**Kick-off: hollow-shaft joint motor for robots**

Our customer supplies motion components to builders of robot arms and large camera gimbals. They want a catalogue motor that goes straight into a joint, carries the next link and lets cables run through its middle. Plan for 600 a year.

**Output**
- 360 W from a 36 V supply: 10 N·m continuous at 344 rpm, and 20 N·m peak for 3 s.
- Payload 10 kg, its centre up to 90 mm off the axis in the plane of the output face. Allow 100 N sideways there.
- Endless rotation and no lost motion. Unpowered, the joint must move by hand; the machine has its own brake.

**Fit**
- Body within 130 mm diameter and 95 mm length, leads aside; 4 kg at most.
- Clear passage for a 22 mm cable bundle.
- Either end bolts flat to a frame with 8 × M5 on a 70 mm circle, the two patterns in line. The turning link takes 8 × M4 on 35 mm.
- Leads leave at the side.

**Surroundings**
- IP54, −10 to 80 °C. Full continuous torque is needed in air up to 40 °C, on a metal frame that carries off 2 W/K.

**Control**
- The builder's own three-phase drive reads position over BiSS-C and takes one temperature signal.
- Position must be absolute within a turn from power-on, in steps of 0.005° or finer.
- A replacement motor must run without setting up the drive again.

**Service**
- Bearings and position sensing must be replaceable without cutting a lead.

We have our own turning, milling, grinding, winding and assembly. Regular suppliers cover castings, forgings, mouldings, pressings, sheet metal, gears, magnets and electronics.

The designer's answer:

**What the joint asks for**

At 344 rpm (36 rad/s), 10 N·m is 360 W. The payload needs 10 × 9.81 × 0.09 = 8.8 N·m to hold, so the peak is for acceleration. The hard case is holding still: full current, no useful power, all of it heat.

**Torque around an open bore**

1. **No gearing.** A 22 mm passage needs a tube of about 26 mm and a sun gear of at least 32 mm pitch diameter. A 5:1 planetary then has a 128 mm ring gear, with no room for its rim inside 130 mm. A 3:1 set fits but still has tooth play. The rotor therefore drives the link directly.

2. **Rotor inside, winding outside.** An outer rotor has a larger air gap diameter. However, its winding heat must leave through the hub, and fixed patterns on both ends would need a second shell. With the stator in a fixed drum, the heat goes straight into the body and covers.

3. **An 80 mm stator bore and a 52 mm stack.** Each M5 hole needs 7.5 mm of thread and a closed bottom, which takes a pad 78 mm across and 11.5 mm thick in each cover. The coil ends lie around these pads, 2.4 mm clear. A 70 mm bore would need 52 × (80/70)² = 68 mm of stack at the same shear. With the 30 mm that the ends take, that is 98 mm, over the limit. At 10 N·m the gap shear is 10/(2π × 0.04² × 0.052) = 19 kPa.

4. **24 slots and 22 poles.** The pairing gives 264 small cogging steps a turn, which suits moving by hand. Each tooth has 26 turns of 0.85 mm wire; each phase has two paths of four coils, in star. The N45SH magnets are arched and run 0.5 mm from the stator.
   - I estimate 0.87 N·m per ampere rms: 11.7 A rated with friction, 24 A peak.
   - Back EMF is 0.87/3 × 36 × √2 = 14.8 V. Hot resistance adds 11.7 × √2 × 0.27 = 4.5 V. With inductance I expect 19.8 V, against 36/√3 = 20.8 V available.

**Getting 120 W out**

5. **Stack bonded into an aluminium drum.** Copper loss is 3 × 11.7² × 0.27 = 111 W; iron and friction bring the heat to about 120 W. The drum's 28 ring grooves are only 0.9 mm wide, so I count on the frame for cooling. A thermistor between two coils lets the drive reduce current from 120 °C and stop at 130 °C; the model's notes still say 110 and 120 °C and must follow. It touches only two of the three phases, so at standstill it can miss the hottest. I estimate that phase at 9 K above the reading, and a 3 s peak adds 34² × 0.27 × 3/(8 × 16.8 × 0.385) = 18 K. From 120 °C that makes 147 °C; the class F winding stands 155 °C. Those 8 K rest on my estimate, so the heat test must measure all three phases before release.

**Carrying the link**

6. **A stainless 420 shaft with a 25.5 mm bore.** An aluminium shaft would grow 45 × 11×10⁻⁶ × 75 = 0.037 mm more than the front bearing's ring over a 75 K rise, enough to take up its clearance. Stainless 420 grows nearly as the rings do. Torsion at the keyway's floor is 20,000 × 16.2/66,700 = 5 MPa at the peak.

7. **One bearing locates, one floats.** Their centres are 57.5 mm apart. The 100 N side load puts 100 × 70.5/57.5 = 123 N on the front bearing and 23 N on the rear. On an upright axis the payload also tilts the shaft, which adds 98 × 90/57.5 = 153 N to each. The totals, 276 and 176 N, are small against ratings of 6.1 and 2.9 kN. Along the axis the front bearing takes about 260 N: 150 from the springs, 98 from the payload and the rotor's own weight. The front outer ring is clamped by a threaded retainer, because its aluminium seat loosens when hot. The clamp goes too: the hub outgrows the steel ring by 7 × 11×10⁻⁶ × 75 = 0.006 mm, while the retainer's 30/(0.2 × 0.06) = 2.5 kN strains the joint by only about 0.002 mm. Before release a spring washer must keep the ring pressed, which isn't in the model yet; creep then needs a hot test. The rear one floats on two wave springs, 150 N together.

8. **One nut clamps the rotor.** The nut needs 80 N·m; the model still has 40. At 80 N·m the M35 × 1 nut gives about 80/(0.2 × 0.035) = 11.4 kN. At −10 °C the parts under it shrink (7 × 13 + 40 × 2)×10⁻⁶ × 30 = 0.0051 mm more than the shaft. Shaft and parts together give about 1.2 µm per kN, so that costs 4.3 kN. Friction at the sleeve still carries 7,100 × 0.15 × 0.0236 = 25 N·m, above the 20 N·m peak; with the nut at 40 N·m it would carry only 5. A key backs it. Alone, the key would see 1.11 kN on about 10 mm², or 111 MPa, within S235's yield.
   - The socket's four pins press on the nut's holes with 80,000/(4 × 20.25 × 6.25) = 158 MPa, also within yield.
   - At 100 °C the clamp rises to about 23 kN. That is 118 MPa at the sleeve's ends, half its yield, and 110 MPa in the front bearing's hardened inner ring. The raceway swells by 0.3 × 110/205,000 × 48 = 0.008 mm, which comes out of the bearing's clearance, so the hot test must also show that it runs freely.

**Position without blocking the bore**

9. **A two-track magnetic ring, read off the axis.** A chip on the axis would close the passage. Tracks of 64 and 63 pole pairs give an absolute angle in 18 bits. Ring and board sit inside the rotor yoke, where they add no length and its steel screens them. Calibration and zero are stored on the board, so a replacement motor brings its own. A 30 × 42 mm rear bearing lets its hub pass through the board's 45 mm bore.

**Sealing and leads**

10. **O-rings on the cover spigots, lip seals at both shaft ends.** The O-ring squeeze is (1.5 − 1.15)/1.5 = 23%. The bearings have shields, which don't rub. The 3 mm front boss houses the front seal, and the output face stands 2 mm above it.

11. **Leads leave through the rear cover's rim.** A split grommet grips them under a lid sunk 0.08 mm below the mounting face. The phase plug passes a window in the cover, so nothing needs cutting. At standstill one pin carries 17 A rated and 34 A peak; the plug is rated 30 A and 60 A.

**How it is made at 600 a year**

- Drum, covers, shaft, yoke, sleeve, both ring nuts and encoder carrier: turned from bar, tube or slug. Their fits need cutting anyway, so castings would save little. Shaft journals are ground.
- Laminations: 62,400 a year, enough for a progressive die.
- Magnet combs and lead lid: laser-cut.
- End plates: routed. Slot liners and wedges: die-cut film.
- Grommet halves: moulded silicone.
- Encoder board: made and populated by the electronics supplier.
- Bought: bearings, seals, O-rings, magnets, wire, encoder ring, springs, shims, key, dowels, fasteners, connectors, thermistor.

**Assembly and service**

1. Bond the laminations, add end plates and liners, wind, wedge, connect and varnish.
2. Bond the stator into the drum from the rear, against its step.
3. Fit seal, springs and board to the rear cover. Pass it over the phase plug and screw it on.
4. Plug in the thermistor and encoder cable from outside; close the grommet and lid.
5. Put front bearing, front cover and retainer on the shaft, then key, sleeve, magnet yoke, shim, encoder carrier, nut and rear bearing.
6. Lower the rotor in on a guide mandrel, against the magnets' pull. Fit the front screws, calibrate and run under load.

For service, the rotor first comes out with the front cover, on the guide mandrel. To reach the board, open the lid, unplug the two inner connectors and lift off the rear cover. On the rotor, pull the rear bearing first; the nut then frees carrier, yoke and sleeve, and the retainer frees the front bearing for pulling.

**Check against the brief**

- Diameter and length: met, 117 of 130 and 82 of 95 mm.
- Mass: met by estimate, 3.2 of 4 kg; weigh the first motor.
- Cable passage: met, 25.5 mm right through for a 22 mm bundle.
- Bolt patterns: met, 8 × M5 on 70 mm at each end, in line, and 8 × M4 on 35 mm. Side leads: met, through the rim. Flat mounting: met at the rear; at the front the 61 mm boss stands 3 mm out, so the frame needs an opening for it, which the customer must confirm. If the rear is mounted, the motor must come off its frame to open the lid.
- 360 W at 344 rpm on 36 V: to be tested; the voltage margin is only about 1 V. If that proves too small, the coils need fewer turns.
- 10 N·m continuous at 40 °C: to be tested. I estimate 107 °C in the winding when turning and 113 °C in one phase at standstill. Cut-back from 110 °C could start there, so it must start at 120 °C. The frame takes 2 × 45 = 90 of the 120 W, which leaves 30 W for the air at about 50 K, or 0.6 W/K. In free air only about 4.5 N·m therefore lasts, not the 6 in the model's notes: 4.5 N·m makes 3 × 5.4² × 0.27 + 9 = 33 W and brings the body to 40 + 33/0.6 = 95 °C.
- 20 N·m for 3 s: to be tested. From a fully hot winding at standstill, the hottest phase ends at 113 + 18 = 131 °C. Between it and a cooler coil the thermistor reads about 120 °C, so cut-back may just touch the end of the peak. If it does, the drive must hold it off for those 3 s.
- Payload and side load: structure and bearings meet them by the sums above, once the front outer ring is held when hot; continuous holding depends on the heat test.
- Endless rotation: met; none of the motor's own cables crosses the joint.
- No lost motion: to be tested. The clamp is weakest at −10 °C, where by my estimate it carries 25 N·m against the 20 N·m peak, so the key should stay unloaded. The model's 40 N·m on the nut would leave only 5 and must be raised first.
- Movement by hand: to be tested for cogging and seal drag.
- IP54: to be tested. The outer plugs aren't sealed, so the builder must house them.
- −10 to 80 °C: to be tested. Above 40 °C the catalogue lowers the continuous torque on the frame evenly, to 5 N·m at 80 °C. The heat is then 3 × 6² × 0.27 + 9 = 38 W. At 120 W the hotter cover runs 55 K above the air, so the body reaches 80 + 55 × 38/120 = 97 °C. The stack's bond, cured at 100 °C, and the inner plugs, with their 105 °C limit, depend on this: cut-back alone would let the body pass 110 °C, so the builder must set the drive's continuous current for the hottest air it will meet and for the frame's cooling. The payload needs 8.8 N·m, which lasts only up to about 50 °C. Above that it would drop, so the motor must be released only for drives that stop the joint and close the machine's brake before they cut back the current.
- Position: step met, 360/2¹⁸ = 0.0014° against 0.005°, absolute over BiSS-C. Accuracy needs calibration.
- Temperature signal, motor exchange, service without cutting: met; the encoder cable carries the thermistor's signal, the board keeps its motor's zero, and the leads unplug or pass the window. A new encoder board must be calibrated in its motor.
- Air gap: with all fits at their limits the magnets run 0.3 mm off centre, leaving 0.2 mm. The guide mandrel and the toleranced seats are essential.

design.py (build123d, millimetres) builds the pieces and their assembly, and ends with product, the parts list, where each made piece names the folder of its shop programs. Its other words: bodies: what moves as one, the first standing still; joins: how the copies of a body hold; joints: a tree, each at 0 in the pose drawn; flexible: thin and springy; cables: drawn only; order: each copy with the way it comes from, and how far; show: about six seconds of the product at work; stands: false if it is held, hung or bolted down; mounted: what a wall, door or bench holds; in_place: wound, tied or threaded where it sits; yearly: how many are made in a year; spec: the ratings, loads, sizes and flows of such a product; drives: what moves each axis; tools: tool points with their payload; tolerances: datums, sizes and fits that matter, by piece. Part 1 of 2:

FILE: design.py
"""It stands on its rear face, with the output upward. Heights named _Z are measured from that face."""

import math

from build123d import *


# ---------------------------------------------------------------- outside
OUTER_D = 117
LENGTH = 82
FRONT_FACE_Z = 77
BORE_D = 25.5
BOSS_D, BOSS_H, BOSS_CHAMFER = 61, 3, 0.7
FRONT_RIM, REAR_RIM = 4.5, 5  # from a cover's face to its joint with the drum
BEVEL_D, BEVEL_DROP = 105, 1.2  # each cover's face falls away outside this circle
EDGE = 0.4  # broken edges
LEAD_IN = 0.5
RAMP_L, RAMP_ANGLE = 1.2, 20  # the lead-in wherever an O-ring or a shaft seal passes
RAMP_D = 2 * RAMP_L * math.tan(math.radians(RAMP_ANGLE))

MOUNT_PCD, MOUNT_COUNT, MOUNT_ANGLE = 70, 8, 15
OUTPUT_PCD, OUTPUT_COUNT = 35, 8
ROTOR_ANGLE = 27.5
RIM_PCD, RIM_COUNT = 112.5, 12
RIM_CLEAR_D, RIM_CBORE_D, RIM_CBORE_DEPTH = 2.9, 5.5, 3
GROOVE_COUNT, GROOVE_PITCH, GROOVE_W, GROOVE_DEPTH = 28, 2, 0.9, 0.7  # cooling grooves of the drum

# Blind holes: (size, depth at that size, drill, depth drilled, angle of the drill's point)
MOUNT_HOLE = (5, 9.1, 4.2, 10.3, 180)  # M5 with 7.5 of full thread, flat-bottomed so that the cover stays shut
OUTPUT_HOLE = (4, 8, 3.3, 10.5, 140)  # M4
RIM_HOLE = (2.5, 5.2, 2.05, 5.9, 140)  # M2.5
SMALL_HOLE = (2, 4, 1.6, 4.8, 140)  # M2, for the board's spacers and the lead cover
DOWEL_SEAT = (2, 4.2, 1.85, 4.8, 140)  # reamed H7
DOWEL_SOCKET = (2.2, 2.3, 2.2, 2.3, 140)  # in each cover and each face of the yoke's web
SPANNER_HOLE, SPANNER_HOLES = (2.5, 2.5, 2.5, 2.5, 118), 4  # in both ring nuts, for a pin socket

# ---------------------------------------------------------------- housing
DRUM_Z = REAR_RIM
DRUM_L = FRONT_FACE_Z - FRONT_RIM - REAR_RIM
GROOVE_START = (DRUM_L - (GROOVE_COUNT - 1) * GROOVE_PITCH) / 2
SPIGOT_D, SPIGOT_PLAY, SPIGOT_L, SPIGOT_BORE = 107, 0.04, 5.5, 101.6  # centres each cover in the drum
SPIGOT_SEAT_L = SPIGOT_L + 0.3
ORING_CORD = 1.5  # O-ring 104 x 1.5
ORING_GROOVE_D, ORING_GROOVE_W, ORING_AT = 104.7, 2, 2.2  # its middle above the joint face
FRONT_FLOOR, REAR_FLOOR = 5, 4.2  # cover thickness over the coil ends
PAD_D, PAD_H = 78, 11.5  # the thick middle of each cover, which takes the mounting holes
SHAFT_GAP, LIP_T = 0.25, 1  # the running gap round the shaft, through a lip that shields each seal
DOWEL_D, DOWEL_L, DOWEL_OUT, DOWEL_R, DOWEL_ANGLE = 2, 6, 2, 56, 75  # clocks each cover; seen from its own end

# ---------------------------------------------------------------- stator: 24 slots, 26 turns a tooth, two paths of 4 coils a phase, in star
STATOR_D, STATOR_BORE = 105, 80
BOND, PUNCHED = 0.08, 0.11  # play of the stack's bonded seat, and the band of its punched diameters
SHEET_T, SHEETS = 0.5, 104  # self-bonding sheet, baked in a fixture; sheets are added or left out to hold the stack within 0.25
STACK_Z, STACK_L = PAD_H + 1, SHEET_T * SHEETS
STEP_D = 103.6  # the drum's step that the stack stops on
TAB_W, TAB_R, TAB_PLAY = 3, 53.25, 0.1  # keys each sheet in the drum; its keyway stays inside the covers' seats
GLUE_GROOVES, GLUE_GROOVE_W, GLUE_GROOVE_DEPTH = (16, 33, 50), 2, 0.2  # from the drum's rear end
SLOTS, TOOTH_W, SLOT_MOUTH, SLOT_CORNER = 24, 4.5, 2.6, 0.5
TIP_R, SLOT_R = 40.9, 50  # back of the tooth tips, and the slots' bottom
SLOT_PITCH = 360 / SLOTS
END_PLATE_T, END_PLATE_D, END_PLATE_BORE, END_PLATE_CORNER = 1, 103, 82.2, 0.6
CORE_L = STACK_L + 2 * END_PLATE_T
LINER_T, LINER_PLAY, LINER_FROM = 0.15, 0.02, 41.5
WEDGE_W, WEDGE_T, WEDGE_R = 5, 0.25, 41.14  # the strip of film that shuts each slot behind the tooth tips
COIL_FROM, COIL_TO, COIL_CLEAR = 41.4, 49.7, 0.2  # along its tooth; to the iron
COIL_END, COIL_END_CLEAR = 3.8, 0.3  # the end turns, and their gap to the end plates
NEEDLE_LANE = (2, 1)  # between two coils, at the slot's mouth and at its bottom
COIL_END_Z = STACK_Z - END_PLATE_T - COIL_END_CLEAR - COIL_END
THERMISTOR_D, THERMISTOR_L, THERMISTOR_R = 1.6, 8, 44.6  # in the lane between the last coil and the first

# ---------------------------------------------------------------- bearings: (bore, outside, ball, balls), and seals
FRONT_BEARING = (45, 58, 3.5, 22)  # 6809-2Z, clamped on both rings
REAR_BEARING = (30, 42, 3, 22)  # 6806-2Z, floats on the wave springs
BEARING_W = 7
OUTPUT_D, FRONT_SEAT_D = FRONT_BEARING[:2]
REAR_END_D, REAR_SEAT_D = REAR_BEARING[:2]
BEARING_PRESS = 0.01  # a light press, steel on steel
FRONT_JOURNAL_D, REAR_JOURNAL_D = OUTPUT_D + BEARING_PRESS, REAR_END_D + BEARING_PRESS
FRONT_BEARING_Z = FRONT_FACE_Z - PAD_H
ABUTMENT_D = 55  # shoulder and retainer touch the outer ring only
FRONT_SEAL_D, REAR_SEAL_D, SEAL_W = 52, 37, 4  # slim shaft seals G 45 and G 30, their lips turned outward
SEAL_SEAT_L = SEAL_W + 0.2
FINE_PITCH, RELIEF_W = 1, 2  # the threads of both ring nuts
RETAINER_D, RETAINER_BORE, RETAINER_L, RETAINER_PCD = 60, 50.5, 6, 54.8  # M60 x 1
NOSE_D, NOSE_L = 57.6, 2  # where the retainer bears on the outer ring
FRONT_HUB_D, FRONT_HUB_H = 64.5, PAD_H + RETAINER_L
WAVE_OD, WAVE_ID, WAVE_T, WAVE_H, WAVES = 41.6, 35, 0.5, 2, 2  # two nested; each 4 high when free and 75 N as fitted
SHIM_T = 0.3  # keeps the springs off the aluminium; its thickness is chosen to set their height
SHIM_Z = LIP_T + SEAL_SEAT_L
WAVE_Z = SHIM_Z + SHIM_T
REAR_BEARING_Z = WAVE_Z + WAVE_H + (WAVES - 1) * WAVE_T
REAR_SHOULDER_Z = REAR_BEARING_Z + BEARING_W
HUB_D, HUB_H = 47, REAR_SHOULDER_Z + 0.5  # the rear cover's bearing hub

# ---------------------------------------------------------------- rotor: 22 poles; one nut clamps carrier, shim, yoke, sleeve and inner ring against the collar
POLES, AIR_GAP = 22, 0.5
MAGNET_W, MAGNET_T, MAGNET_ARCH, MAGNET_GLUE = 9.8, 3, 24, 0.05
MAGNET_R = STATOR_BORE / 2 - AIR_GAP - MAGNET_T
YOKE_FLAT_R = MAGNET_R - MAGNET_GLUE
COMB_D, COMB_SEAT_D, COMB_SEAT_L, COMB_T, COMB_PLAY = 76.6, 69, 0.5, 0.46, 0.15  # spaces the magnets, at each end of the yoke
YOKE_BORE, WEB_T, WEB_BORE = 66.5, 12, 36  # the rim screens the encoder; the web lies in its middle
SKIRT_L = (STACK_L - WEB_T) / 2
WEB_Z = STACK_Z + SKIRT_L
SEAT_D, SEAT_Z = WEB_BORE - 0.02, 27.5  # carries the yoke and the encoder carrier
KEY_W, KEY_L, KEY_R = 3, 16, WEB_BORE / 2 - 1.8  # DIN 6885 A, and the floor of its keyway in the shaft
KEY_Z = WEB_Z + KEY_L / 2 + 0.5
YOKE_KEYWAY_R = KEY_R + KEY_W + 0.2
COLLAR_D, COLLAR_T, COLLAR_Z = 48.5, 2, FRONT_BEARING_Z + BEARING_W
JOURNAL_Z = FRONT_BEARING_Z - 2.5  # the journal runs on past the bearing, and centres the sleeve
SLEEVE_BORE, SLEEVE_L = 45.1, FRONT_BEARING_Z - WEB_Z - WEB_T
THREAD_D, THREAD_Z, RELIEF_D = 35, 19, 33.4  # M35 x 1
NUT_D, NUT_T, NUT_Z, NUT_PCD = 46, 5, 20, 40.5
SHAFT_Z = 0.5  # its rear end stays clear of the mounting face
REAR_SHOULDER_D, REAR_LAND_D = 33, 29.9  # the rear bearing slips over the seal's land
UNDERCUT_W, UNDERCUT_DEPTH = 1.3, 0.2  # for the grinding wheel, at each shoulder

# ---------------------------------------------------------------- encoder: one chip reads two tracks of 64 and 63 pole pairs
SPACER_AF, SPACER_L, SPACER_STUD, SPACER_THREAD = 4, 5, 3, 3.5  # M2
BOARD_D, BOARD_BORE, BOARD_T, BOARD_HOLE_D = 64.5, 45, 1.6, 2.2
BOARD_Z = PAD_H + SPACER_L
PILOT_D, PILOT_H = BOARD_BORE - 0.2, BOARD_Z + BOARD_T - 0.2  # the hub's end centres the board
BOARD_PCD, BOARD_ANGLES = 58.5, (42, 120, 230, 340)  # from the lead exit; uneven, so that the board fits one way only
BOARD_SCREW_L, BOARD_SCREW_HEAD = 4, (4, 0.5)  # its head is lower than the chip
CHIP_R, CHIP_ANGLE, CHIP_H, CHIP_GAP = 28.75, 80, 0.9, 0.4  # midway between the tracks
RING_D, RING_BORE, RING_T, RING_PLAY = 64.5, 50.5, 1.5, 0.08
RING_Z = BOARD_Z + BOARD_T + CHIP_H + CHIP_GAP
GAP_SHIM_D, GAP_SHIM_T = 45, 0.5  # DIN 988; chosen from 0.1 to 1 by depth gauge, to set the chip's gap within 0.1
CARRIER_Z, CARRIER_RECESS_D = RING_Z + 0.3, NUT_D + 1
CARRIER_H = WEB_Z - GAP_SHIM_T - CARRIER_Z
CARRIER_DOWEL_R = 27  # clocks the carrier on the yoke
SOCKET_W, SOCKET_H, SOCKET_WALL, SOCKET_FLOOR, PLUG_H, PIN_PITCH = 3.2, 4.2, 0.5, 1.2, 4.5, 1.25  # PicoBlade
SIGNAL_POLES, SIGNAL_SOCKET = 8, (26, 4.2)  # under the board
THERMISTOR_POLES, THERMISTOR_SOCKET = 2, (30.3, -0.3)

# ---------------------------------------------------------------- leads; u runs outward through their exit, v across it
LEAD_ANGLE = -105  # under coil 1; midway between two rim screws, so that the grommet has a wall on each side
LEAD_D, CABLE_D, LEAD_PITCH = 2.2, 2.8, 3.3
LEAD_SIZES = (LEAD_D, CABLE_D, LEAD_D, LEAD_D)  # phase W, encoder, phase V, phase U
LEAD_V = [(k - (len(LEAD_SIZES) - 1) / 2) * LEAD_PITCH for k in range(len(LEAD_SIZES))]
LINK_D = 1.2  # the winding's wire in its sleeve, and the thermistor's pair
# Pockets in the rear face: (u from, u to, v from, v to)
POCKET_CORNER, CHANNEL_DEPTH = 2.5, 5.1
PHASE_WINDOW = (39.5, 49.5, -11, 11)  # the phase plug passes it, so that the rear cover comes away whole
SOCKET_WINDOW = (24, 33.5, -2.8, 11.2)  # opens on both of the board's sockets
GROMMET_SEAT = (50, 56, -8, 8)
CHANNELS = [(27, 45, -2.8, 6.2), (44, 62, -6.5, 6.5), GROMMET_SEAT]  # under the pad, out of the rotor's reach, and out through the rim
LID_RECESS = [(21.5, 43, -5, 13.4), (37.5, 50.3, -17, 17), (45, 56.3, -10, 10)]
LID_T, LID_DEPTH, LID_PLAY, LID_HOLE_D, LID_CSK_D = 1.52, 1.6, 0.15, 2.4, 4.5
LID_SCREWS = [(35.5, 10), (45, 13.6), (45, -13.6)]
LEAD_Z = (LID_DEPTH + CHANNEL_DEPTH) / 2
GROMMET_SQUEEZE, GROMMET_GRIP = 0.2, 0.4  # each half is so much larger than its seat, and its holes so much smaller than the leads

ON_FLOOR = (Align.CENTER, Align.CENTER, Align.MIN)


# ================================================================ shared features
def chamfered(corners):
    """Points (diameter, z) of an outline whose corners are (diameter, z) or (diameter, z, chamfer)."""
    points = []
    for k, (d, z, *size) in enumerate(corners):
        for other in (corners[k - 1], corners[(k + 1) % len(corners)]) if size else ():
            share = size[0] / math.hypot((other[0] - d) / 2, other[1] - z)
            points.append((d + share * (other[0] - d), z + share * (other[1] - z)))
        if not size:
            points.append((d, z))
    return points


def section(corners):
    """The half section of a turned piece."""
    with BuildSketch(Plane.XZ) as half:
        with BuildLine():
            Polyline([(d / 2, z) for d, z in chamfered(corners)], close=True)
        make_face()
    return half.sketch


def blind_hole(size, depth, drill, drilled, point):
    """What a tapped, reamed or drilled blind hole takes away, from z = 0 downward."""
    tip = drill / 2 / math.tan(math.radians(point / 2))
    step = [(drill, -depth), (drill, -drilled)] if drill < size else []
    with BuildPart() as hole:
        revolve(section([(0, 0), (size, 0), (size, -depth), *step, (0, -drilled - tip)]), Axis.Z)
    return hole.part


def ring(outside, bore, height):
    with BuildPart() as part:
        with BuildSketch():
            Circle(outside / 2)
            Circle(bore / 2, mode=Mode.SUBTRACT)
        extrude(amount=height)
    return part.part


def polar(radius, angle, z=0):
    return (radius * math.cos(math.radians(angle)), radius * math.sin(math.radians(angle)), z)


def pockets(spans, inset=0):
    """Rounded rectangles (u from, u to, v from, v to), run together."""
    with BuildSketch() as outline:
        for u0, u1, v0, v1 in spans:
            with Locations(((u0 + u1) / 2, (v0 + v1) / 2)):
                RectangleRounded(u1 - u0 - 2 * inset, v1 - v0 - 2 * inset, POCKET_CORNER - inset)
    return outline.sketch


def facing_down(z):
    """Turns a hole or a screw over, for a face that looks down."""
    return Location((0, 0, z), (180, 0, 0))


# ================================================================ housing
STACK_TOP = STACK_Z + STACK_L - DRUM_Z
DRUM_SECTION = [
    (OUTER_D, 0, EDGE), (OUTER_D, DRUM_L, EDGE),
    (SPIGOT_D + RAMP_D, DRUM_L), (SPIGOT_D, DRUM_L - RAMP_L), (SPIGOT_D, DRUM_L - SPIGOT_SEAT_L), (STEP_D, DRUM_L - SPIGOT_SEAT_L, EDGE),
    (STEP_D, STACK_TOP), (STATOR_D, STACK_TOP), (STATOR_D, SPIGOT_SEAT_L, LEAD_IN),
    (SPIGOT_D, SPIGOT_SEAT_L), (SPIGOT_D, RAMP_L), (SPIGOT_D + RAMP_D, 0)]


def make_drum():
    """The finned shell; its rear end is at z = 0."""
    with BuildPart() as drum:
        revolve(section(DRUM_SECTION), Axis.Z)
        with BuildSketch(Plane.XZ):
            with Locations([(OUTER_D / 2, GROOVE_START + k * GROOVE_PITCH) for k in range(GROOVE_COUNT)]):
                Rectangle(2 * GROOVE_DEPTH, GROOVE_W)
            with Locations([(STATOR_D / 2, z) for z in GLUE_GROOVES]):
                Rectangle(2 * GLUE_GROOVE_DEPTH, GLUE_GROOVE_W)
        revolve(axis=Axis.Z, mode=Mode.SUBTRACT)
        Box(TAB_R + TAB_PLAY, TAB_W, DRUM_L, align=(Align.MIN, Align.CENTER, Align.MIN), mode=Mode.SUBTRACT)  # the stator's keyway
        for end in (Pos(Z=DRUM_L), facing_down(0)):
            with Locations(end):
                with PolarLocations(RIM_PCD / 2, RIM_COUNT):
                    add(blind_hole(*RIM_HOLE), mode=Mode.SUBTRACT)
                with Locations(polar(DOWEL_R, DOWEL_ANGLE)):
                    add(blind_hole(*DOWEL_SEAT), mode=Mode.SUBTRACT)
    return drum.part


def cover_rim(rim):
    """The outer part of a cover's section: bevel, rim, joint face and spigot. The outer face is at z = 0."""
    spigot = SPIGOT_D - SPIGOT_PLAY
    return [(BEVEL_D, 0), (OUTER_D, BEVEL_DROP, EDGE), (OUTER_D, rim, EDGE / 2), (spigot, rim), (spigot, rim + SPIGOT_L, LEAD_IN)]


def cover_pad(rim):
    """A cover's section from the spigot's end up to the pad's face."""
    return [(PAD_D, rim + SPIGOT_L), (PAD_D, PAD_H, EDGE)]


FRONT_OPENING, REAR_OPENING = OUTPUT_D + 2 * SHAFT_GAP, REAR_END_D + 2 * SHAFT_GAP
FRONT_SEAL_FLOOR = LIP_T - BOSS_H
FRONT_SEAL_MOUTH = FRONT_SEAL_FLOOR + SEAL_SEAT_L
FRONT_SEAT_FLOOR = PAD_H - BEARING_W
FRONT_SEAT_MOUTH = PAD_H - 0.3  # the outer ring stands proud of its seat
HUB_RELIEF_D = RETAINER_D + 0.4
FRONT_HUB = [*cover_pad(FRONT_RIM), (FRONT_HUB_D, PAD_H), (FRONT_HUB_D, FRONT_HUB_H, EDGE)]
FRONT_BORE = [
    (FRONT_SEAT_D, FRONT_SEAT_MOUTH, EDGE), (FRONT_SEAT_D, FRONT_SEAT_FLOOR), (ABUTMENT_D, FRONT_SEAT_FLOOR), (ABUTMENT_D, FRONT_SEAL_MOUTH),
    (FRONT_SEAL_D + RAMP_D / 2, FRONT_SEAL_MOUTH), (FRONT_SEAL_D, FRONT_SEAL_MOUTH - RAMP_L / 2), (FRONT_SEAL_D, FRONT_SEAL_FLOOR), (FRONT_OPENING, FRONT_SEAL_FLOOR)]
FRONT_COVER_SECTION = [
    (FRONT_OPENING, -BOSS_H, EDGE / 2), (BOSS_D, -BOSS_H, BOSS_CHAMFER), (BOSS_D, 0), *cover_rim(FRONT_RIM), *FRONT_HUB,
    (RETAINER_D, FRONT_HUB_H), (RETAINER_D, FRONT_SEAT_MOUTH + RELIEF_W), (HUB_RELIEF_D, FRONT_SEAT_MOUTH + RELIEF_W), (HUB_RELIEF_D, FRONT_SEAT_MOUTH), *FRONT_BORE]
REAR_HUB = [*cover_pad(REAR_RIM), (HUB_D, PAD_H), (HUB_D, HUB_H), (PILOT_D, HUB_H), (PILOT_D, PILOT_H, EDGE)]
REAR_BORE = [
    (REAR_SEAT_D, PILOT_H, LEAD_IN), (REAR_SEAT_D, SHIM_Z),
    (REAR_SEAL_D + RAMP_D / 2, SHIM_Z), (REAR_SEAL_D, SHIM_Z - RAMP_L / 2), (REAR_SEAL_D, LIP_T), (REAR_OPENING, LIP_T)]
REAR_COVER_SECTION = [(REAR_OPENING, 0, EDGE / 2), *cover_rim(REAR_RIM), *REAR_HUB, *REAR_BORE]


def cover(corners, rim, floor, way):
    """What both covers have. The inside looks up; way is -1 on the one that is fitted face up."""
    with BuildPart() as plate:
        revolve(section(corners), Axis.Z)
        with BuildSketch(Plane.XZ):  # the O-ring's groove, and the room for the coil ends
            with Locations((ORING_GROOVE_D / 2, rim + ORING_AT)):
                Rectangle(ORING_CORD, ORING_GROOVE_W, align=(Align.MIN, Align.CENTER))
            with Locations((PAD_D / 2, floor)):
                Rectangle((SPIGOT_BORE - PAD_D) / 2, PAD_H, align=Align.MIN)
        revolve(axis=Axis.Z, mode=Mode.SUBTRACT)
        with Locations(facing_down(0)):
            with PolarLocations(MOUNT_PCD / 2, MOUNT_COUNT, -way * MOUNT_ANGLE):
                add(blind_hole(*MOUNT_HOLE), mode=Mode.SUBTRACT)
            with PolarLocations(RIM_PCD / 2, RIM_COUNT):
                CounterBoreHole(RIM_CLEAR_D / 2, RIM_CBORE_D / 2, RIM_CBORE_DEPTH)
        with Locations(polar(DOWEL_R, -DOWEL_ANGLE, rim)):
            add(blind_hole(*DOWEL_SOCKET), mode=Mode.SUBTRACT)
    return plate.part


def make_front_cover():
    return cover(FRONT_COVER_SECTION, FRONT_RIM, FRONT_FLOOR, -1)


def make_rear_cover():
    with BuildPart() as rear:
        add(cover(REAR_COVER_SECTION, REAR_RIM, REAR_FLOOR, 1))
        for spans, depth in ((LID_RECESS, LID_DEPTH), (CHANNELS, CHANNEL_DEPTH), ([PHASE_WINDOW, SOCKET_WINDOW], PAD_H)):
            with BuildSketch():
                add(pockets(spans), rotation=LEAD_ANGLE)
            extrude(amount=depth, mode=Mode.SUBTRACT)
        with Locations(Rot(Z=LEAD_ANGLE)):
            with Locations([polar(BOARD_PCD / 2, angle, PAD_H) for angle in BOARD_ANGLES], [Pos(spot) * facing_down(LID_DEPTH) for spot in LID_SCREWS]):
                add(blind_hole(*SMALL_HOLE), mode=Mode.SUBTRACT)
    return rear.part


def make_lead_cover():
    """Shuts the windows and squeezes the grommet. Its outer face is at z = 0, its origin on the motor's axis."""
    with BuildPart() as lid:
        extrude(pockets(LID_RECESS, LID_PLAY), LID_T)
        with Locations([Pos(spot) * facing_down(0) for spot in LID_SCREWS]):
            CounterSinkHole(LID_HOLE_D / 2, LID_CSK_D / 2, counter_sink_angle=90)
    return lid.part


GROMMET_U, GROMMET_L, GROMMET_W = sum(GROMMET_SEAT[:2]) / 2, GROMMET_SEAT[1] - GROMMET_SEAT[0], GROMMET_SEAT[3] - GROMMET_SEAT[2]
GROMMET_H = CHANNEL_DEPTH - LEAD_Z + GROMMET_SQUEEZE


def make_lead_grommet():
    """One of two like halves, which are laid round the leads; they meet on z = 0."""
    with BuildPart() as grommet:
        with BuildSketch():
            RectangleRounded(GROMMET_L + GROMMET_SQUEEZE, GROMMET_W + GROMMET_SQUEEZE, POCKET_CORNER + GROMMET_SQUEEZE / 2)
        extrude(amount=GROMMET_H)
        with BuildSketch(Plane.YZ):
            for v, d in zip(LEAD_V, LEAD_SIZES):
                with Locations((v, 0)):
                    Circle((d - GROMMET_GRIP) / 2)
        extrude(amount=GROMMET_L, both=True, mode=Mode.SUBTRACT)
    return grommet.part


def ring_nut(corners, pcd, top):
    with BuildPart() as nut:
        revolve(section(corners), Axis.Z)
        with Locations((0, 0, top)):
            with PolarLocations(pcd / 2, SPANNER_HOLES):
                add(blind_hole(*SPANNER_HOLE), mode=Mode.SUBTRACT)
    return nut.part


def make_bearing_retainer():
    """A threaded ring that touches only the outer ring, with its nose at z = 0."""
    return ring_nut([
        (ABUTMENT_D, 0), (NOSE_D, 0), (NOSE_D, NOSE_L), (RETAINER_D, NOSE_L, LEAD_IN), (RETAINER_D, RETAINER_L, LEAD_IN),
        (RETAINER_BORE, RETAINER_L, EDGE), (RETAINER_BORE, NOSE_L), (ABUTMENT_D, NOSE_L)], RETAINER_PCD, RETAINER_L)


# ================================================================ stator
def slot_side(inset=0):
    """One side of a slot that lies along x, inset from the iron: the end of the tooth tip, the corner behind the tip, the bottom corner."""
    half = math.radians(SLOT_PITCH / 2)
    tip, flank, bottom = TIP_R + inset, TOOTH_W / 2 + inset, SLOT_R - inset
    return [((tip - SLOT_MOUTH / 2 * math.sin(half)) / math.cos(half), SLOT_MOUTH / 2),
            (tip * math.cos(half) + flank * math.sin(half), tip * math.sin(half) - flank * math.cos(half)),
            (bottom, bottom * math.tan(half) - flank / math.cos(half))]


def slot():
    """The outline of a slot, with its mouth running out into the bore."""
    side = [(STATOR_BORE / 2 - 1, SLOT_MOUTH / 2), *slot_side()]
    with BuildSketch() as outline:
        Polygon(*[(x, -y) for x, y in side], *side[::-1], align=None)
        fillet([v for v in outline.vertices() if abs(v.Y) > SLOT_MOUTH], SLOT_CORNER)
    return outline.sketch


def make_stator_lamination():
    """A tooth and the tab lie on +x."""
    with BuildPart() as lamination:
        with BuildSketch():
            Circle((STATOR_D - BOND) / 2)
            Rectangle(TAB_R, TAB_W - TAB_PLAY, align=(Align.MIN, Align.CENTER))
            Circle(STATOR_BORE / 2, mode=Mode.SUBTRACT)
            with PolarLocations(0, SLOTS, SLOT_PITCH / 2):
                add(slot(), mode=Mode.SUBTRACT)
        extrude(amount=SHEET_T)
    return lamination.part


def slot_gap(inset=0, corner=SLOT_CORNER):
    """The room between two teeth, as if they had no tips."""
    _, (x0, y0), (x1, y1) = slot_side(inset)
    x, y = 2 * x0 - x1, 2 * y0 - y1
    with BuildSketch() as gap:
        Polygon((x, -y), (x1, -y1), (x1, y1), (x, y), align=None)
        fillet(gap.vertices().group_by(Axis.X)[-1], corner)
    return gap.sketch


def end_plate_outline():
    """The teeth without their tips, on a narrow ring."""
    with BuildSketch() as outline:
        Circle(END_PLATE_D / 2)
        Circle(END_PLATE_BORE / 2, mode=Mode.SUBTRACT)
        with PolarLocations(0, SLOTS, SLOT_PITCH / 2):
            add(slot_gap(corner=END_PLATE_CORNER), mode=Mode.SUBTRACT)
    return outline.sketch


def make_stator_end_plate():
    with BuildPart() as plate:
        extrude(end_plate_outline(), END_PLATE_T)
    return plate.part


def make_slot_liner():
    """Insulating film folded to a U; it is drawn about the stator's axis."""
    with BuildPart() as liner:
        with BuildSketch():
            for inset, corner, mode in ((LINER_PLAY, SLOT_CORNER, Mode.ADD), (LINER_PLAY + LINER_T, SLOT_CORNER - LINER_T, Mode.SUBTRACT)):
                add(slot_gap(inset, corner), mode=mode)
            Circle(LINER_FROM, mode=Mode.SUBTRACT)
        extrude(amount=CORE_L)
    return liner.part


def make_slot_wedge():
    with BuildPart() as wedge:
        Box(CORE_L, WEDGE_W, WEDGE_T, align=ON_FLOOR)
    return wedge.part


def make_stator_coil():
    """The room that 26 turns fill round the tooth on +x, needle-wound in layers of 9, 8, 7 and 2; its middle is at z = 0."""
    window = CORE_L + 2 * COIL_END_CLEAR
    with BuildPart() as coil:
        for x, lane in zip((COIL_FROM, COIL_TO), NEEDLE_LANE):
            with BuildSketch(Plane.YZ.offset(x)):
                RectangleRounded(2 * x * math.tan(math.radians(SLOT_PITCH / 2)) - lane, window + 2 * COIL_END, COIL_END + SLOT_CORNER)
        loft(ruled=True)
        with BuildSketch(Plane.YZ):
            RectangleRounded(TOOTH_W + 2 * COIL_CLEAR, window, SLOT_CORNER)
        extrude(amount=SLOT_R, mode=Mode.SUBTRACT)
        with BuildSketch():  # the slots' bottoms
            RegularPolygon(SLOT_R - COIL_CLEAR, SLOTS, major_radius=False)
        extrude(amount=CORE_L, both=True, mode=Mode.INTERSECT)
    return coil.part


# ================================================================ rotor
SHAFT_SECTION = [
    (BORE_D, SHAFT_Z, EDGE), (REAR_LAND_D - RAMP_D, SHAFT_Z), (REAR_LAND_D, SHAFT_Z + RAMP_L),
    (REAR_LAND_D, REAR_BEARING_Z - RAMP_L), (REAR_JOURNAL_D, REAR_BEARING_Z), (REAR_JOURNAL_D, REAR_SHOULDER_Z),
    (REAR_SHOULDER_D, REAR_SHOULDER_Z, EDGE / 2), (REAR_SHOULDER_D, THREAD_Z), (THREAD_D, THREAD_Z, LEAD_IN), (THREAD_D, SEAT_Z - RELIEF_W),
    (RELIEF_D, SEAT_Z - RELIEF_W), (RELIEF_D, SEAT_Z), (SEAT_D, SEAT_Z, LEAD_IN), (SEAT_D, JOURNAL_Z),
    (FRONT_JOURNAL_D, JOURNAL_Z, LEAD_IN), (FRONT_JOURNAL_D, COLLAR_Z), (COLLAR_D, COLLAR_Z), (COLLAR_D, COLLAR_Z + COLLAR_T),
    (OUTPUT_D, COLLAR_Z + COLLAR_T), (OUTPUT_D, LENGTH - RAMP_L), (OUTPUT_D - RAMP_D, LENGTH), (BORE_D, LENGTH, EDGE)]
UNDERCUTS = [(d - 2 * UNDERCUT_DEPTH, z) for d, z in (
    (REAR_END_D, REAR_SHOULDER_Z), (WEB_BORE, JOURNAL_Z), (OUTPUT_D, COLLAR_Z), (OUTPUT_D, COLLAR_Z + COLLAR_T + UNDERCUT_W))]


def make_hollow_shaft():
    """Stainless steel, sold quenched and tempered, which grows with the bearings' rings. Its origin is on the motor's rear face; the keyway lies on +x."""
    with BuildPart() as shaft:
        revolve(section(SHAFT_SECTION), Axis.Z)
        with BuildSketch(Plane.XZ):
            with Locations([(d / 2, z) for d, z in UNDERCUTS]):
                Rectangle(UNDERCUT_W, UNDERCUT_W, align=(Align.MIN, Align.MAX))
        revolve(axis=Axis.Z, mode=Mode.SUBTRACT)
        with BuildSketch(Plane.YZ.offset(KEY_R)):
            with Locations((0, KEY_Z)):
                SlotOverall(KEY_L, KEY_W, rotation=90)
        extrude(amount=KEY_W, mode=Mode.SUBTRACT)
        with Locations((0, 0, LENGTH)):
            with PolarLocations(OUTPUT_PCD / 2, OUTPUT_COUNT):
                add(blind_hole(*OUTPUT_HOLE), mode=Mode.SUBTRACT)
    return shaft.part


YOKE_BORE_SECTION = [
    (0, 0), (YOKE_BORE + 2 * LEAD_IN, 0), (YOKE_BORE, LEAD_IN), (YOKE_BORE, SKIRT_L), (WEB_BORE, SKIRT_L, LEAD_IN),
    (WEB_BORE, SKIRT_L + WEB_T, LEAD_IN), (YOKE_BORE, SKIRT_L + WEB_T), (YOKE_BORE, STACK_L - LEAD_IN), (YOKE_BORE + 2 * LEAD_IN, STACK_L), (0, STACK_L)]


def make_rotor_yoke():
    """A flat for each magnet. It fits either way up; keyway and dowel sockets lie under the middle of a north pole."""
    with BuildPart() as yoke:
        with BuildSketch():
            RegularPolygon(YOKE_FLAT_R, POLES, major_radius=False, rotation=180 / POLES)
        extrude(amount=STACK_L)
        revolve(section(YOKE_BORE_SECTION), Axis.Z, mode=Mode.SUBTRACT)
        with Locations((0, 0, 0), (0, 0, STACK_L - COMB_SEAT_L)):
            add(ring(COMB_D, COMB_SEAT_D, COMB_SEAT_L), mode=Mode.SUBTRACT)
        Box(YOKE_KEYWAY_R, KEY_W, STACK_L, align=(Align.MIN, Align.CENTER, Align.MIN), mode=Mode.SUBTRACT)
        with Locations(facing_down(SKIRT_L), Pos(Z=SKIRT_L + WEB_T)):  # blind, so that the carrier's dowel is shut in
            with Locations((CARRIER_DOWEL_R, 0)):
                add(blind_hole(*DOWEL_SOCKET), mode=Mode.SUBTRACT)
    return yoke.part


def magnet_comb_outline():
    """A tooth between each two magnets; a notch lies on +x."""
    with BuildSketch() as outline:
        Circle(COMB_D / 2)
        Circle((COMB_SEAT_D + COMB_PLAY) / 2, mode=Mode.SUBTRACT)
        with PolarLocations(MAGNET_R - COMB_PLAY, POLES):
            Rectangle(MAGNET_T, MAGNET_W + COMB_PLAY, align=(Align.MIN, Align.CENTER), mode=Mode.SUBTRACT)
    return outline.sketch


def make_magnet_comb():
    with BuildPart() as comb:
        extrude(magnet_comb_outline(), COMB_T)
    return comb.part


def make_rotor_sleeve():
    """From the yoke's web to the front bearing's inner ring."""
    with BuildPart() as sleeve:
        revolve(section([(SLEEVE_BORE, 0, EDGE), (COLLAR_D, 0), (COLLAR_D, SLEEVE_L), (SLEEVE_BORE, SLEEVE_L, EDGE)]), Axis.Z)
    return sleeve.part


def make_rotor_nut():
    """Its bearing face is at z = 0."""
    return ring_nut([(THREAD_D, 0), (NUT_D, 0, EDGE), (NUT_D, NUT_T, EDGE), (THREAD_D, NUT_T)], NUT_PCD, NUT_T)


def make_magnet():
    """A flat foot on x = 0, and an arched face for smooth torque."""
    with BuildPart() as magnet:
        with BuildSketch():
            Rectangle(MAGNET_T + 1, MAGNET_W, align=(Align.MIN, Align.CENTER))
            with Locations((MAGNET_T - MAGNET_ARCH, 0)):
                Circle(MAGNET_ARCH, mode=Mode.INTERSECT)
        extrude(amount=STACK_L)
    return magnet.part


# ================================================================ encoder
RING_SEAT, NUT_SEAT = RING_Z + RING_T - CARRIER_Z, NUT_Z + NUT_T - CARRIER_Z
CARRIER_SECTION = [
    (CARRIER_RECESS_D, 0, EDGE), (RING_BORE - RING_PLAY, 0, EDGE), (RING_BORE - RING_PLAY, RING_SEAT), (RING_D, RING_SEAT, EDGE / 2),
    (RING_D, CARRIER_H, EDGE), (WEB_BORE, CARRIER_H, LEAD_IN), (WEB_BORE, NUT_SEAT, EDGE), (CARRIER_RECESS_D, NUT_SEAT)]


def make_encoder_carrier():
    """The rotor nut lies in its recess; its one dowel lets it go on one way only."""
    with BuildPart() as carrier:
        revolve(section(CARRIER_SECTION), Axis.Z)
        with Locations((CARRIER_DOWEL_R, 0, CARRIER_H)):
            add(blind_hole(*DOWEL_SEAT), mode=Mode.SUBTRACT)
    return carrier.part


def make_encoder_board():
    """The sockets hang under its +x side."""
    with BuildPart() as board:
        with BuildSketch():
            Circle(BOARD_D / 2)
            Circle(BOARD_BORE / 2, mode=Mode.SUBTRACT)
            with Locations([polar(BOARD_PCD / 2, angle) for angle in BOARD_ANGLES]):
                Circle(BOARD_HOLE_D / 2, mode=Mode.SUBTRACT)
        extrude(amount=BOARD_T)
    return board.part


# ================================================================ bought parts
def make_encoder_ring():
    return ring(RING_D, RING_BORE, RING_T)


def make_gap_shim():
    return ring(GAP_SHIM_D, WEB_BORE, GAP_SHIM_T)


def make_spring_shim():
    return ring(WAVE_OD, WAVE_ID, SHIM_T)


def make_board_spacer(d=2):
    """A hexagon on z = 0, with its stud below and its thread above."""
    with BuildPart() as spacer:
        with BuildSketch():
            RegularPolygon(SPACER_AF / 2, 6, major_radius=False, rotation=30)
        extrude(amount=SPACER_L)
        revolve(section([(0, -SPACER_STUD), (d, -SPACER_STUD, 0.1 * d), (d, 0), (0, 0)]), Axis.Z)
        with Locations((0, 0, SPACER_L)):
            Hole(d / 2, SPACER_THREAD)
    return spacer.part


def make_shaft_seal(shaft, outside, wall=0.8, grip=0.2):
    """Its back is at z = 0; the lip leans toward the open side and is drawn a little into the shaft."""
    root, edge = shaft + 2 * wall, SEAL_W - 1.2
    with BuildPart() as seal:
        revolve(section([
            (root, 0), (outside, 0, 0.2), (outside, SEAL_W, 0.3), (outside - 2 * wall, SEAL_W), (outside - 2 * wall, wall), (root + 2 * wall, wall),
            (shaft + 2 * wall, edge + wall), (shaft - grip, edge), (root, wall)]), Axis.Z)
    return seal.part


def make_thermistor():
    with BuildPart() as probe:
        Cylinder(THERMISTOR_D / 2, THERMISTOR_L, align=ON_FLOOR)
        fillet(probe.edges().sort_by(Axis.Z)[-1], THERMISTOR_D / 3)
    return probe.part


def bearing_race(inside, outside, pitch, ball):
    with BuildSketch(Plane.XZ) as race:
        with Locations(((inside + outside) / 4, BEARING_W / 2)):
            Rectangle((outside - inside) / 2, BEARING_W)
        chamfer([v for v in race.vertices() if abs(2 * v.X - pitch) > ball], 0.3)
        with Locations((pitch / 2, BEARING_W / 2)):
            Circle(0.52 * ball, mode=Mode.SUBTRACT)
    return race.sketch


def make_outer_ring(bore, outside, ball, balls):
    """With its two shields."""
    pitch = (bore + outside) / 2
    with BuildPart() as outer:
        revolve(bearing_race(pitch + 0.7 * ball, outside, pitch, ball), Axis.Z)
        with BuildSketch(Plane.XZ):
            with Locations([(pitch / 2 + 0.05, z) for z in (0.7, BEARING_W - 0.7)]):
                Rectangle(0.7 * ball + 0.04, 0.6)
        revolve(axis=Axis.Z)
    return outer.part


def make_inner_ring(bore, outside, ball, balls):
    pitch = (bore + outside) / 2
    with BuildPart() as inner:
        revolve(bearing_race(bore, pitch - 0.7 * ball, pitch, ball), Axis.Z)
    return inner.part


def make_balls(bore, outside, ball, balls):
    """In their cage."""
    pitch = (bore + outside) / 2
    with BuildPart() as cage:
        with BuildSketch(Plane.XZ):
            with Locations((pitch / 2, BEARING_W / 2)):
                Rectangle(0.35 * ball, 0.3 * ball)
        revolve(axis=Axis.Z)
        with Locations((0, 0, BEARING_W / 2)):
            with PolarLocations(pitch / 2, balls):
                Sphere(ball / 2)
    return cage.part


def make_wave_spring():
    wave = (WAVE_H - WAVE_T) / 2
    edges = [Edge.make_spline([polar(d / 2, a, wave + wave * math.cos(math.radians(3 * a))) for a in range(0, 360, 10)], periodic=True) for d in (WAVE_ID, WAVE_OD)]
    with BuildPart() as spring:
        extrude(Face.make_surface_from_curves(*edges), amount=WAVE_T, dir=(0, 0, 1))
    return spring.part


def make_o_ring():
    """Stretched onto its groove, and squeezed between that and the drum."""
    with BuildPart() as o_ring:
        Torus((ORING_GROOVE_D + SPIGOT_D) / 4, ORING_CORD / 2)
    return o_ring.part


def make_key():
    with BuildPart() as key:
        with BuildSketch():
            SlotOverall(KEY_L, KEY_W)
        extrude(amount=KEY_W)
        chamfer(key.faces().sort_by(Axis.Z)[0].edges() + key.faces().sort_by(Axis.Z)[-1].edges(), 0.2)
    return key.part


def make_dowel():
    with BuildPart() as dowel:
        revolve(section([(0, 0), (DOWEL_D, 0, 0.2), (DOWEL_D, DOWEL_L, 0.2), (0, DOWEL_L)]), Axis.Z)
    return dowel.part


def socket_screw(corners, top, across_flats, depth):
    with BuildPart() as screw:
        revolve(section(corners), Axis.Z)
        with BuildSketch(Plane.XY.offset(top)):
            RegularPolygon(across_flats / 2, 6, major_radius=False)
        extrude(amount=-depth, mode=Mode.SUBTRACT)
    return screw.part


def make_cap_screw(d, length, head, across_flats):
    """ISO 4762."""
    return socket_screw([(0, -length), (d, -length, 0.12 * d), (d, 0), (head, 0), (head, d, 0.1 * d), (0, d)], d, across_flats, 0.55 * d)


def make_lid_screw(d=2, length=4):
    """ISO 10642."""
    return socket_screw([(0, -length), (d, -length, 0.1 * d), (d, (d - LID_CSK_D) / 2), (LID_CSK_D, 0), (0, 0)], 0, 1.3, 0.9)


def make_board_screw(d=2):
    head, high = BOARD_SCREW_HEAD
    return socket_screw([(0, -BOARD_SCREW_L), (d, -BOARD_SCREW_L, 0.1 * d), (d, 0), (head, 0), (head, high, 0.1), (0, high)], high, 1.3, 0.9)


def plug_width(poles):
    return (poles - 1) * PIN_PITCH + 2


def make_board_socket(poles):
    """Its foot is at z = 0; a slit in one wall takes the plug's key."""
    with BuildPart() as socket:
        Box(SOCKET_W, plug_width(poles) + 2 * SOCKET_WALL, SOCKET_H, align=ON_FLOOR)
        with Locations((0, 0, SOCKET_FLOOR)):
            Box(SOCKET_W - 2 * SOCKET_WALL, plug_width(poles), SOCKET_H, align=ON_FLOOR, mode=Mode.SUBTRACT)
            Box(SOCKET_W, plug_width(poles) / 3, SOCKET_H, align=(Align.MIN, Align.CENTER, Align.MIN), mode=Mode.SUBTRACT)
    return socket.part


def make_board_plug(poles):
    with BuildPart() as plug:
        Box(SOCKET_W - 2 * SOCKET_WALL, plug_width(poles), PLUG_H, align=ON_FLOOR)
        Box(SOCKET_W / 2, plug_width(poles) / 3, PLUG_H, align=(Align.MIN, Align.CENTER, Align.MIN))
    return plug.part


PHASE_PLUG_L, PHASE_PLUG_W, PHASE_PLUG_H, PHASE_PLUG_PITCH = 22, 20, 8.5, 6  # MR60
SIGNAL_PLUG_L = 7.5  # PicoBlade, wire to wire


def make_phase_plug():
    """The leads enter at x = 0; one round side and one square side key it."""
    with BuildPart() as plug:
        with BuildSketch(Plane.YZ) as shell:
            Rectangle(PHASE_PLUG_W, PHASE_PLUG_H)
            fillet(shell.vertices().group_by(Axis.X)[0], 4)
            chamfer(shell.vertices().group_by(Axis.X)[-1], 1)
        extrude(amount=PHASE_PLUG_L)
        with BuildSketch(Plane.YZ.offset(PHASE_PLUG_L)):  # the hollow round three pins
            RectangleRounded(PHASE_PLUG_W - 2, PHASE_PLUG_H - 2, 3)
            with GridLocations(PHASE_PLUG_PITCH, 0, 3, 1):
                Circle(1.75, mode=Mode.SUBTRACT)
        extrude(amount=-8, mode=Mode.SUBTRACT)
    return plug.part


def make_signal_plug():
    """The cable enters at x = 0; the slit on top keys it."""
    width, lying = plug_width(SIGNAL_POLES), (Align.MIN, Align.CENTER, Align.CENTER)
    with BuildPart() as plug:
        Box(SIGNAL_PLUG_L, width + 2 * SOCKET_WALL, SOCKET_W, align=lying)
        with Locations((SIGNAL_PLUG_L + SOCKET_FLOOR - SOCKET_H, 0, 0)):
            Box(SOCKET_H, width, SOCKET_W - 2 * SOCKET_WALL, align=lying, mode=Mode.SUBTRACT)
            Box(SOCKET_H, width / 3, SOCKET_W, align=(Align.MIN, Align.CENTER, Align.MIN), mode=Mode.SUBTRACT)
    return plug.part


# ================================================================ places
ROTOR = Rot(Z=ROTOR_ANGLE)
LEADS = Rot(Z=LEAD_ANGLE)
CORE_MIDDLE_Z = STACK_Z + STACK_L / 2
THERMISTOR = polar(THERMISTOR_R, -SLOT_PITCH / 2, STACK_Z)
TAILS = LEADS * Pos(OUTER_D / 2 + 5, -2) * Rot(Z=-35)
PHASE_PLUG = TAILS * Pos(38, 5, PHASE_PLUG_H / 2)
SIGNAL_PLUG = TAILS * Pos(34, -14, SOCKET_W / 2)
RIM_SCREWS = PolarLocations(RIM_PCD / 2, RIM_COUNT).local_locations
BOARD_SCREWS = [LEADS * Pos(polar(BOARD_PCD / 2, angle)) for angle in BOARD_ANGLES]


def way(place, *points):
    """Points (x, y, z) of a cable in the frame of a place, each with its direction, or without one where its neighbours give it."""
    spots = [(place * Pos(p[:3])).position for p in points]
    heads = [(place * Pos(p[3])).position - place.position if len(p) > 3 else spots[min(k + 1, len(spots) - 1)] - spots[max(k - 1, 0)] for k, p in enumerate(points)]
    return [["housing", [round(v, 2) for v in spot], [round(v, 3) for v in head.normalized()]] for spot, head in zip(spots, heads)]


def round_the_stator(*points):
    """A cable that runs round the axis through points (radius, tooth, z); teeth are counted from the first."""
    turn = math.copysign(90, points[-1][1] - points[0][1])
    return way(LEADS, *[(*polar(r, tooth * SLOT_PITCH, z), polar(1, tooth * SLOT_PITCH + turn)) for r, tooth, z in points])


INWARD, UPWARD, DOWNWARD = (-1, 0, 0), (0, 0, 1), (0, 0, -1)
LINK_Z = COIL_END_Z - LINK_D / 2
TAIL_Z = COIL_END_Z - LEAD_D / 2
PLUG_Z = BOARD_Z - SOCKET_FLOOR - PLUG_H


def through_grommet(v):
    return way(LEADS, (OUTER_D / 2 - 1, v, LEAD_Z, INWARD), (GROMMET_SEAT[0], v, LEAD_Z, INWARD))


def phase_lead(pole, v, finish, end):
    side = pole - 1
    outside = way(PHASE_PLUG, (0, side * PHASE_PLUG_PITCH, 0, INWARD)) + way(TAILS, (13, 3.5 + side * 3.5, LEAD_D / 2, INWARD))
    return {"d": LEAD_D, "finish": finish, "through": outside + through_grommet(v) + way(LEADS, end)}


def link(radius, *teeth):
    """A wire of the winding under the rear coil ends, past the teeth given."""
    return {"d": LINK_D, "finish": "copper", "through": round_the_stator(*[(radius, tooth, LINK_Z) for tooth in teeth])}


if __name__ == "__main__":
    lamination, end_plate, coil = make_stator_lamination(), make_stator_end_plate(), make_stator_coil()
    liner, wedge, grommet, comb = make_slot_liner(), make_slot_wedge(), make_lead_grommet(), make_magnet_comb()
    slots = [LEADS * Rot(Z=(k + 0.5) * SLOT_PITCH) for k in range(SLOTS)]
    magnet, dowel, o_ring, spacer, wave_spring = make_magnet(), make_dowel(), make_o_ring(), make_board_spacer(), make_wave_spring()
    cover_screw, board_screw, lid_screw = make_cap_screw(2.5, 6, 4.5, 2), make_board_screw(), make_lid_screw()
    poles = [ROTOR * Rot(Z=k * 360 / POLES) * Pos(MAGNET_R, 0, STACK_Z) for k in range(POLES)]
    signal_socket, thermistor_socket = (LEADS * Pos(spot) * facing_down(BOARD_Z) for spot in (SIGNAL_SOCKET, THERMISTOR_SOCKET))
    assembly = Compound(children=[
        Pos(Z=DRUM_Z) * make_drum(),  # Drum-1
        facing_down(FRONT_FACE_Z) * make_front_cover(),  # Front cover-1
        Pos(Z=0) * make_rear_cover(),  # Rear cover-1
        *[Pos(Z=FRONT_FACE_Z - RIM_CBORE_DEPTH) * place * cover_screw for place in RIM_SCREWS],  # Cover screw, thread lock
        *[facing_down(RIM_CBORE_DEPTH) * place * cover_screw for place in RIM_SCREWS],  # Cover screw, thread lock
        *[end * Pos(polar(DOWEL_R, DOWEL_ANGLE, DOWEL_OUT - DOWEL_L)) * dowel for end in (facing_down(DRUM_Z), Pos(Z=DRUM_Z + DRUM_L))],  # Cover dowel
        *[Pos(Z=z) * o_ring for z in (DRUM_Z + ORING_AT, DRUM_Z + DRUM_L - ORING_AT)],  # Cover O-ring
        *[Pos(Z=STACK_Z + k * SHEET_T) * lamination for k in range(SHEETS)],  # Stator lamination
        *[Pos(Z=z) * end_plate for z in (STACK_Z - END_PLATE_T, STACK_Z + STACK_L)],  # Stator end plate
        *[place * Pos(Z=STACK_Z - END_PLATE_T) * liner for place in slots],  # Slot liner
        *[place * Pos(WEDGE_R, 0, CORE_MIDDLE_Z) * Rot(Y=90) * wedge for place in slots],  # Slot wedge
        *[LEADS * Rot(Z=k * SLOT_PITCH) * Pos(Z=CORE_MIDDLE_Z) * coil for k in range(SLOTS)],  # Stator coil
        LEADS * Pos(THERMISTOR) * make_thermistor(),  # Winding thermistor-1
        ROTOR * make_hollow_shaft(),  # Hollow shaft-1
        ROTOR * Pos(KEY_R, 0, KEY_Z) * Rot(Y=90) * make_key(),  # Key-1
        ROTOR * Pos(Z=STACK_Z) * make_rotor_yoke(),  # Rotor yoke-1

        *[ROTOR * Pos(Z=z) * comb for z in (STACK_Z + COMB_SEAT_L - COMB_T, STACK_Z + STACK_L - COMB_SEAT_L)],  # Magnet comb
        ROTOR * Pos(Z=WEB_Z + WEB_T) * make_rotor_sleeve(),  # Rotor sleeve-1
        ROTOR * facing_down(NUT_Z + NUT_T) * make_rotor_nut(),  # Rotor nut, thread lock-1
        *[place * magnet for place in poles[0::2]],  # Rotor magnet north
        *[place * magnet for place in poles[1::2]],  # Rotor magnet south
        Pos(Z=FRONT_BEARING_Z) * make_outer_ring(*FRONT_BEARING),  # Front bearing outer ring-1
        Pos(Z=FRONT_BEARING_Z) * make_balls(*FRONT_BEARING),  # Front bearing balls-1
        Pos(Z=FRONT_BEARING_Z) * make_inner_ring(*FRONT_BEARING),  # Front bearing inner ring-1
        facing_down(FRONT_BEARING_Z) * make_bearing_retainer(),  # Bearing retainer-1
        Pos(Z=FRONT_FACE_Z - FRONT_SEAL_FLOOR - SEAL_W) * make_shaft_seal(OUTPUT_D, FRONT_SEAL_D),  # Front shaft seal-1
        Pos(Z=REAR_BEARING_Z) * make_outer_ring(*REAR_BEARING),  # Rear bearing outer ring-1
        Pos(Z=REAR_BEARING_Z) * make_balls(*REAR_BEARING),  # Rear bearing balls-1
        Pos(Z=REAR_BEARING_Z) * make_inner_ring(*REAR_BEARING),  # Rear bearing inner ring-1
        facing_down(LIP_T + SEAL_W) * make_shaft_seal(REAR_END_D, REAR_SEAL_D),  # Rear shaft seal-1
        Pos(Z=SHIM_Z) * make_spring_shim(),  # Spring shim-1
        *[Pos(Z=WAVE_Z + k * WAVE_T) * wave_spring for k in range(WAVES)],  # Wave spring
        ROTOR * Pos(Z=WEB_Z - GAP_SHIM_T) * make_gap_shim(),  # Gap shim-1
        ROTOR * Pos(Z=CARRIER_Z) * make_encoder_carrier(),  # Encoder carrier-1
        ROTOR * Pos(CARRIER_DOWEL_R, 0, CARRIER_Z + CARRIER_H + DOWEL_OUT - DOWEL_L) * dowel,  # Carrier dowel-1
        ROTOR * Pos(Z=RING_Z) * make_encoder_ring(),  # Encoder ring-1
        LEADS * Pos(Z=BOARD_Z) * make_encoder_board(),  # Encoder board-1
        *[place * Pos(Z=PAD_H) * spacer for place in BOARD_SCREWS],  # Board spacer
        *[place * Pos(Z=BOARD_Z + BOARD_T) * board_screw for place in BOARD_SCREWS],  # Board screw, thread lock
        signal_socket * make_board_socket(SIGNAL_POLES),  # Board socket-1
        signal_socket * Pos(Z=SOCKET_FLOOR) * make_board_plug(SIGNAL_POLES),  # Board plug-1
        thermistor_socket * make_board_socket(THERMISTOR_POLES),  # Thermistor socket-1
        thermistor_socket * Pos(Z=SOCKET_FLOOR) * make_board_plug(THERMISTOR_POLES),  # Thermistor plug-1
        *[LEADS * Pos(GROMMET_U, 0, LEAD_Z) * Rot(Y=turn) * grommet for turn in (0, 180)],  # Lead grommet
        LEADS * Pos(Z=LID_DEPTH - LID_T) * make_lead_cover(),  # Lead cover-1
        *[LEADS * Pos(spot) * facing_down(LID_DEPTH - LID_T) * lid_screw for spot in LID_SCREWS],  # Lead cover screw, thread lock
        PHASE_PLUG * make_phase_plug(),  # Phase plug-1
        SIGNAL_PLUG * make_signal_plug(),  # Signal plug-1
    ])


def copies(name, count, first=1):
    return [f"{name}-{k}" for k in range(first, first + count)]


def bearing_parts(end):
    return [f"{end} bearing {part}-1" for part in ("outer ring", "balls", "inner ring")]


def thread(male, d, pitch, start, end):
    return {"male": male, "d": d, "pitch": pitch, "from": [0, 0, start], "to": [0, 0, end]}


def fit(d, z, size, **more):
    """A toleranced diameter, taken on the side away from keyways."""
    return {"at": [0, d / 2, z], "size": size, **more}


def face(d, z, place):
    return {"at": [0, d / 2, z], "place": place}


def cover_tolerances(rim, *features):
    spigot = fit(SPIGOT_D - SPIGOT_PLAY, rim + SPIGOT_L - 2 * LEAD_IN, "js7")
    return {"general": "ISO 2768-mK", "datums": [polar(DOWEL_R, DOWEL_ANGLE, rim), spigot["at"]],
            "features": [spigot, fit(ORING_GROOVE_D, rim + ORING_AT, "js8", ra=1.6), *features]}


LAMINATIONS = copies("Stator lamination", SHEETS)
LINERS, WEDGES, COILS = copies("Slot liner", SLOTS), copies("Slot wedge", SLOTS), copies("Stator coil", SLOTS)
MAGNETS = [f"Rotor magnet {('north', 'south')[k % 2]}-{k // 2 + 1}" for k in range(POLES)]
COMBS = copies("Magnet comb", 2)
# Shields, which do not rub: the shaft seals take the place of the bearings' own. C3 leaves clearance after the press, and in cold covers
FRONT_BEARING_NAME = "thin section ball bearing 6809-2Z C3, 45 x 58 x 7, shielded, grease for 150 C, 6.1 kN"
REAR_BEARING_NAME = "thin section ball bearing 6806-2Z C3, 30 x 42 x 7, shielded, grease for 150 C, 2.9 kN"
UP, DOWN = [0, 0, 1], [0, 0, -1]

product = {
    "name": "Haitai hollow-shaft robot joint motor",
    "yearly": 600,
    "pieces": {
        "Drum": {"folder": "drum", "material": "aluminium 6061-T6", "finish": "#1b1e2b anodised aluminium"},
        "Front cover": {"folder": "front_cover", "material": "aluminium 6061-T6", "finish": "#6c6d72 anodised aluminium",
                        "threads": [thread(False, RETAINER_D, FINE_PITCH, FRONT_HUB_H, FRONT_SEAT_MOUTH + RELIEF_W)]},
        "Rear cover": {"folder": "rear_cover", "material": "aluminium 6061-T6", "finish": "#2b2e38 anodised aluminium"},
        "Lead cover": {"folder": "lead_cover", "material": "aluminium 5052-H32", "finish": "#2b2e38 anodised aluminium"},
        "Hollow shaft": {"folder": "hollow_shaft", "material": "stainless steel 420", "finish": "#eceef0 stainless steel",
                         "threads": [thread(True, THREAD_D, FINE_PITCH, THREAD_Z, SEAT_Z - RELIEF_W)]},
        "Rotor yoke": {"folder": "rotor_yoke", "material": "mild steel S235", "finish": "blackened steel"},
        "Magnet comb": {"folder": "magnet_comb", "material": "stainless steel 304", "finish": "stainless steel"},
        "Rotor sleeve": {"folder": "rotor_sleeve", "material": "mild steel S235", "finish": "blackened steel"},
        "Rotor nut, thread lock": {"folder": "rotor_nut", "material": "mild steel S235", "finish": "blackened steel",  # drawn to 40 N m
                                   "threads": [thread(False, THREAD_D, FINE_PITCH, 0, NUT_T)]},
        "Stator lamination": {"folder": "stator_lamination", "material": "electrical steel M400-50A", "finish": "grey steel"},
        "Stator end plate": {"folder": "stator_end_plate", "material": "phenolic laminate", "finish": "#7a4a22 plastic"},  # glass-filled, class F
        # Liners and wedges are polyester film faced with aramid paper (NMN), class F, 155 C
        "Slot liner": {"folder": "slot_liner", "material": "PET", "finish": "#efe9d8 plastic", "flexible": True},
        "Slot wedge": {"folder": "slot_wedge", "material": "PET", "finish": "#efe9d8 plastic", "flexible": True},
        "Bearing retainer": {"folder": "bearing_retainer", "material": "aluminium 6061-T6", "finish": "anodised aluminium",  # drawn to 30 N m, with thread lock
                             "threads": [thread(True, RETAINER_D, FINE_PITCH, NOSE_L, RETAINER_L)]},
        "Encoder carrier": {"folder": "encoder_carrier", "material": "aluminium 6061-T6", "finish": "aluminium"},
        "Encoder board": {"folder": "encoder_board", "material": "FR4", "finish": "green plastic"},
        "Lead grommet": {"folder": "lead_grommet", "material": "silicone", "finish": "black rubber"},
        "Stator coil": {"bought": "enamelled copper winding wire 0.85 mm, class F, 26 turns", "material": "copper", "finish": "copper", "grams": 16.8},
        "Winding thermistor": {"bought": "NTC thermistor probe 10 k, B 3950, 1.6 x 8, 200 C, with FEP leads", "material": "glass", "finish": "black plastic", "grams": 0.1},
        "Rotor magnet north": {"bought": "neodymium motor magnet N45SH 52 x 9.8 x 3, north on the arch", "material": "neodymium", "finish": "nickel", "grams": 10.8},
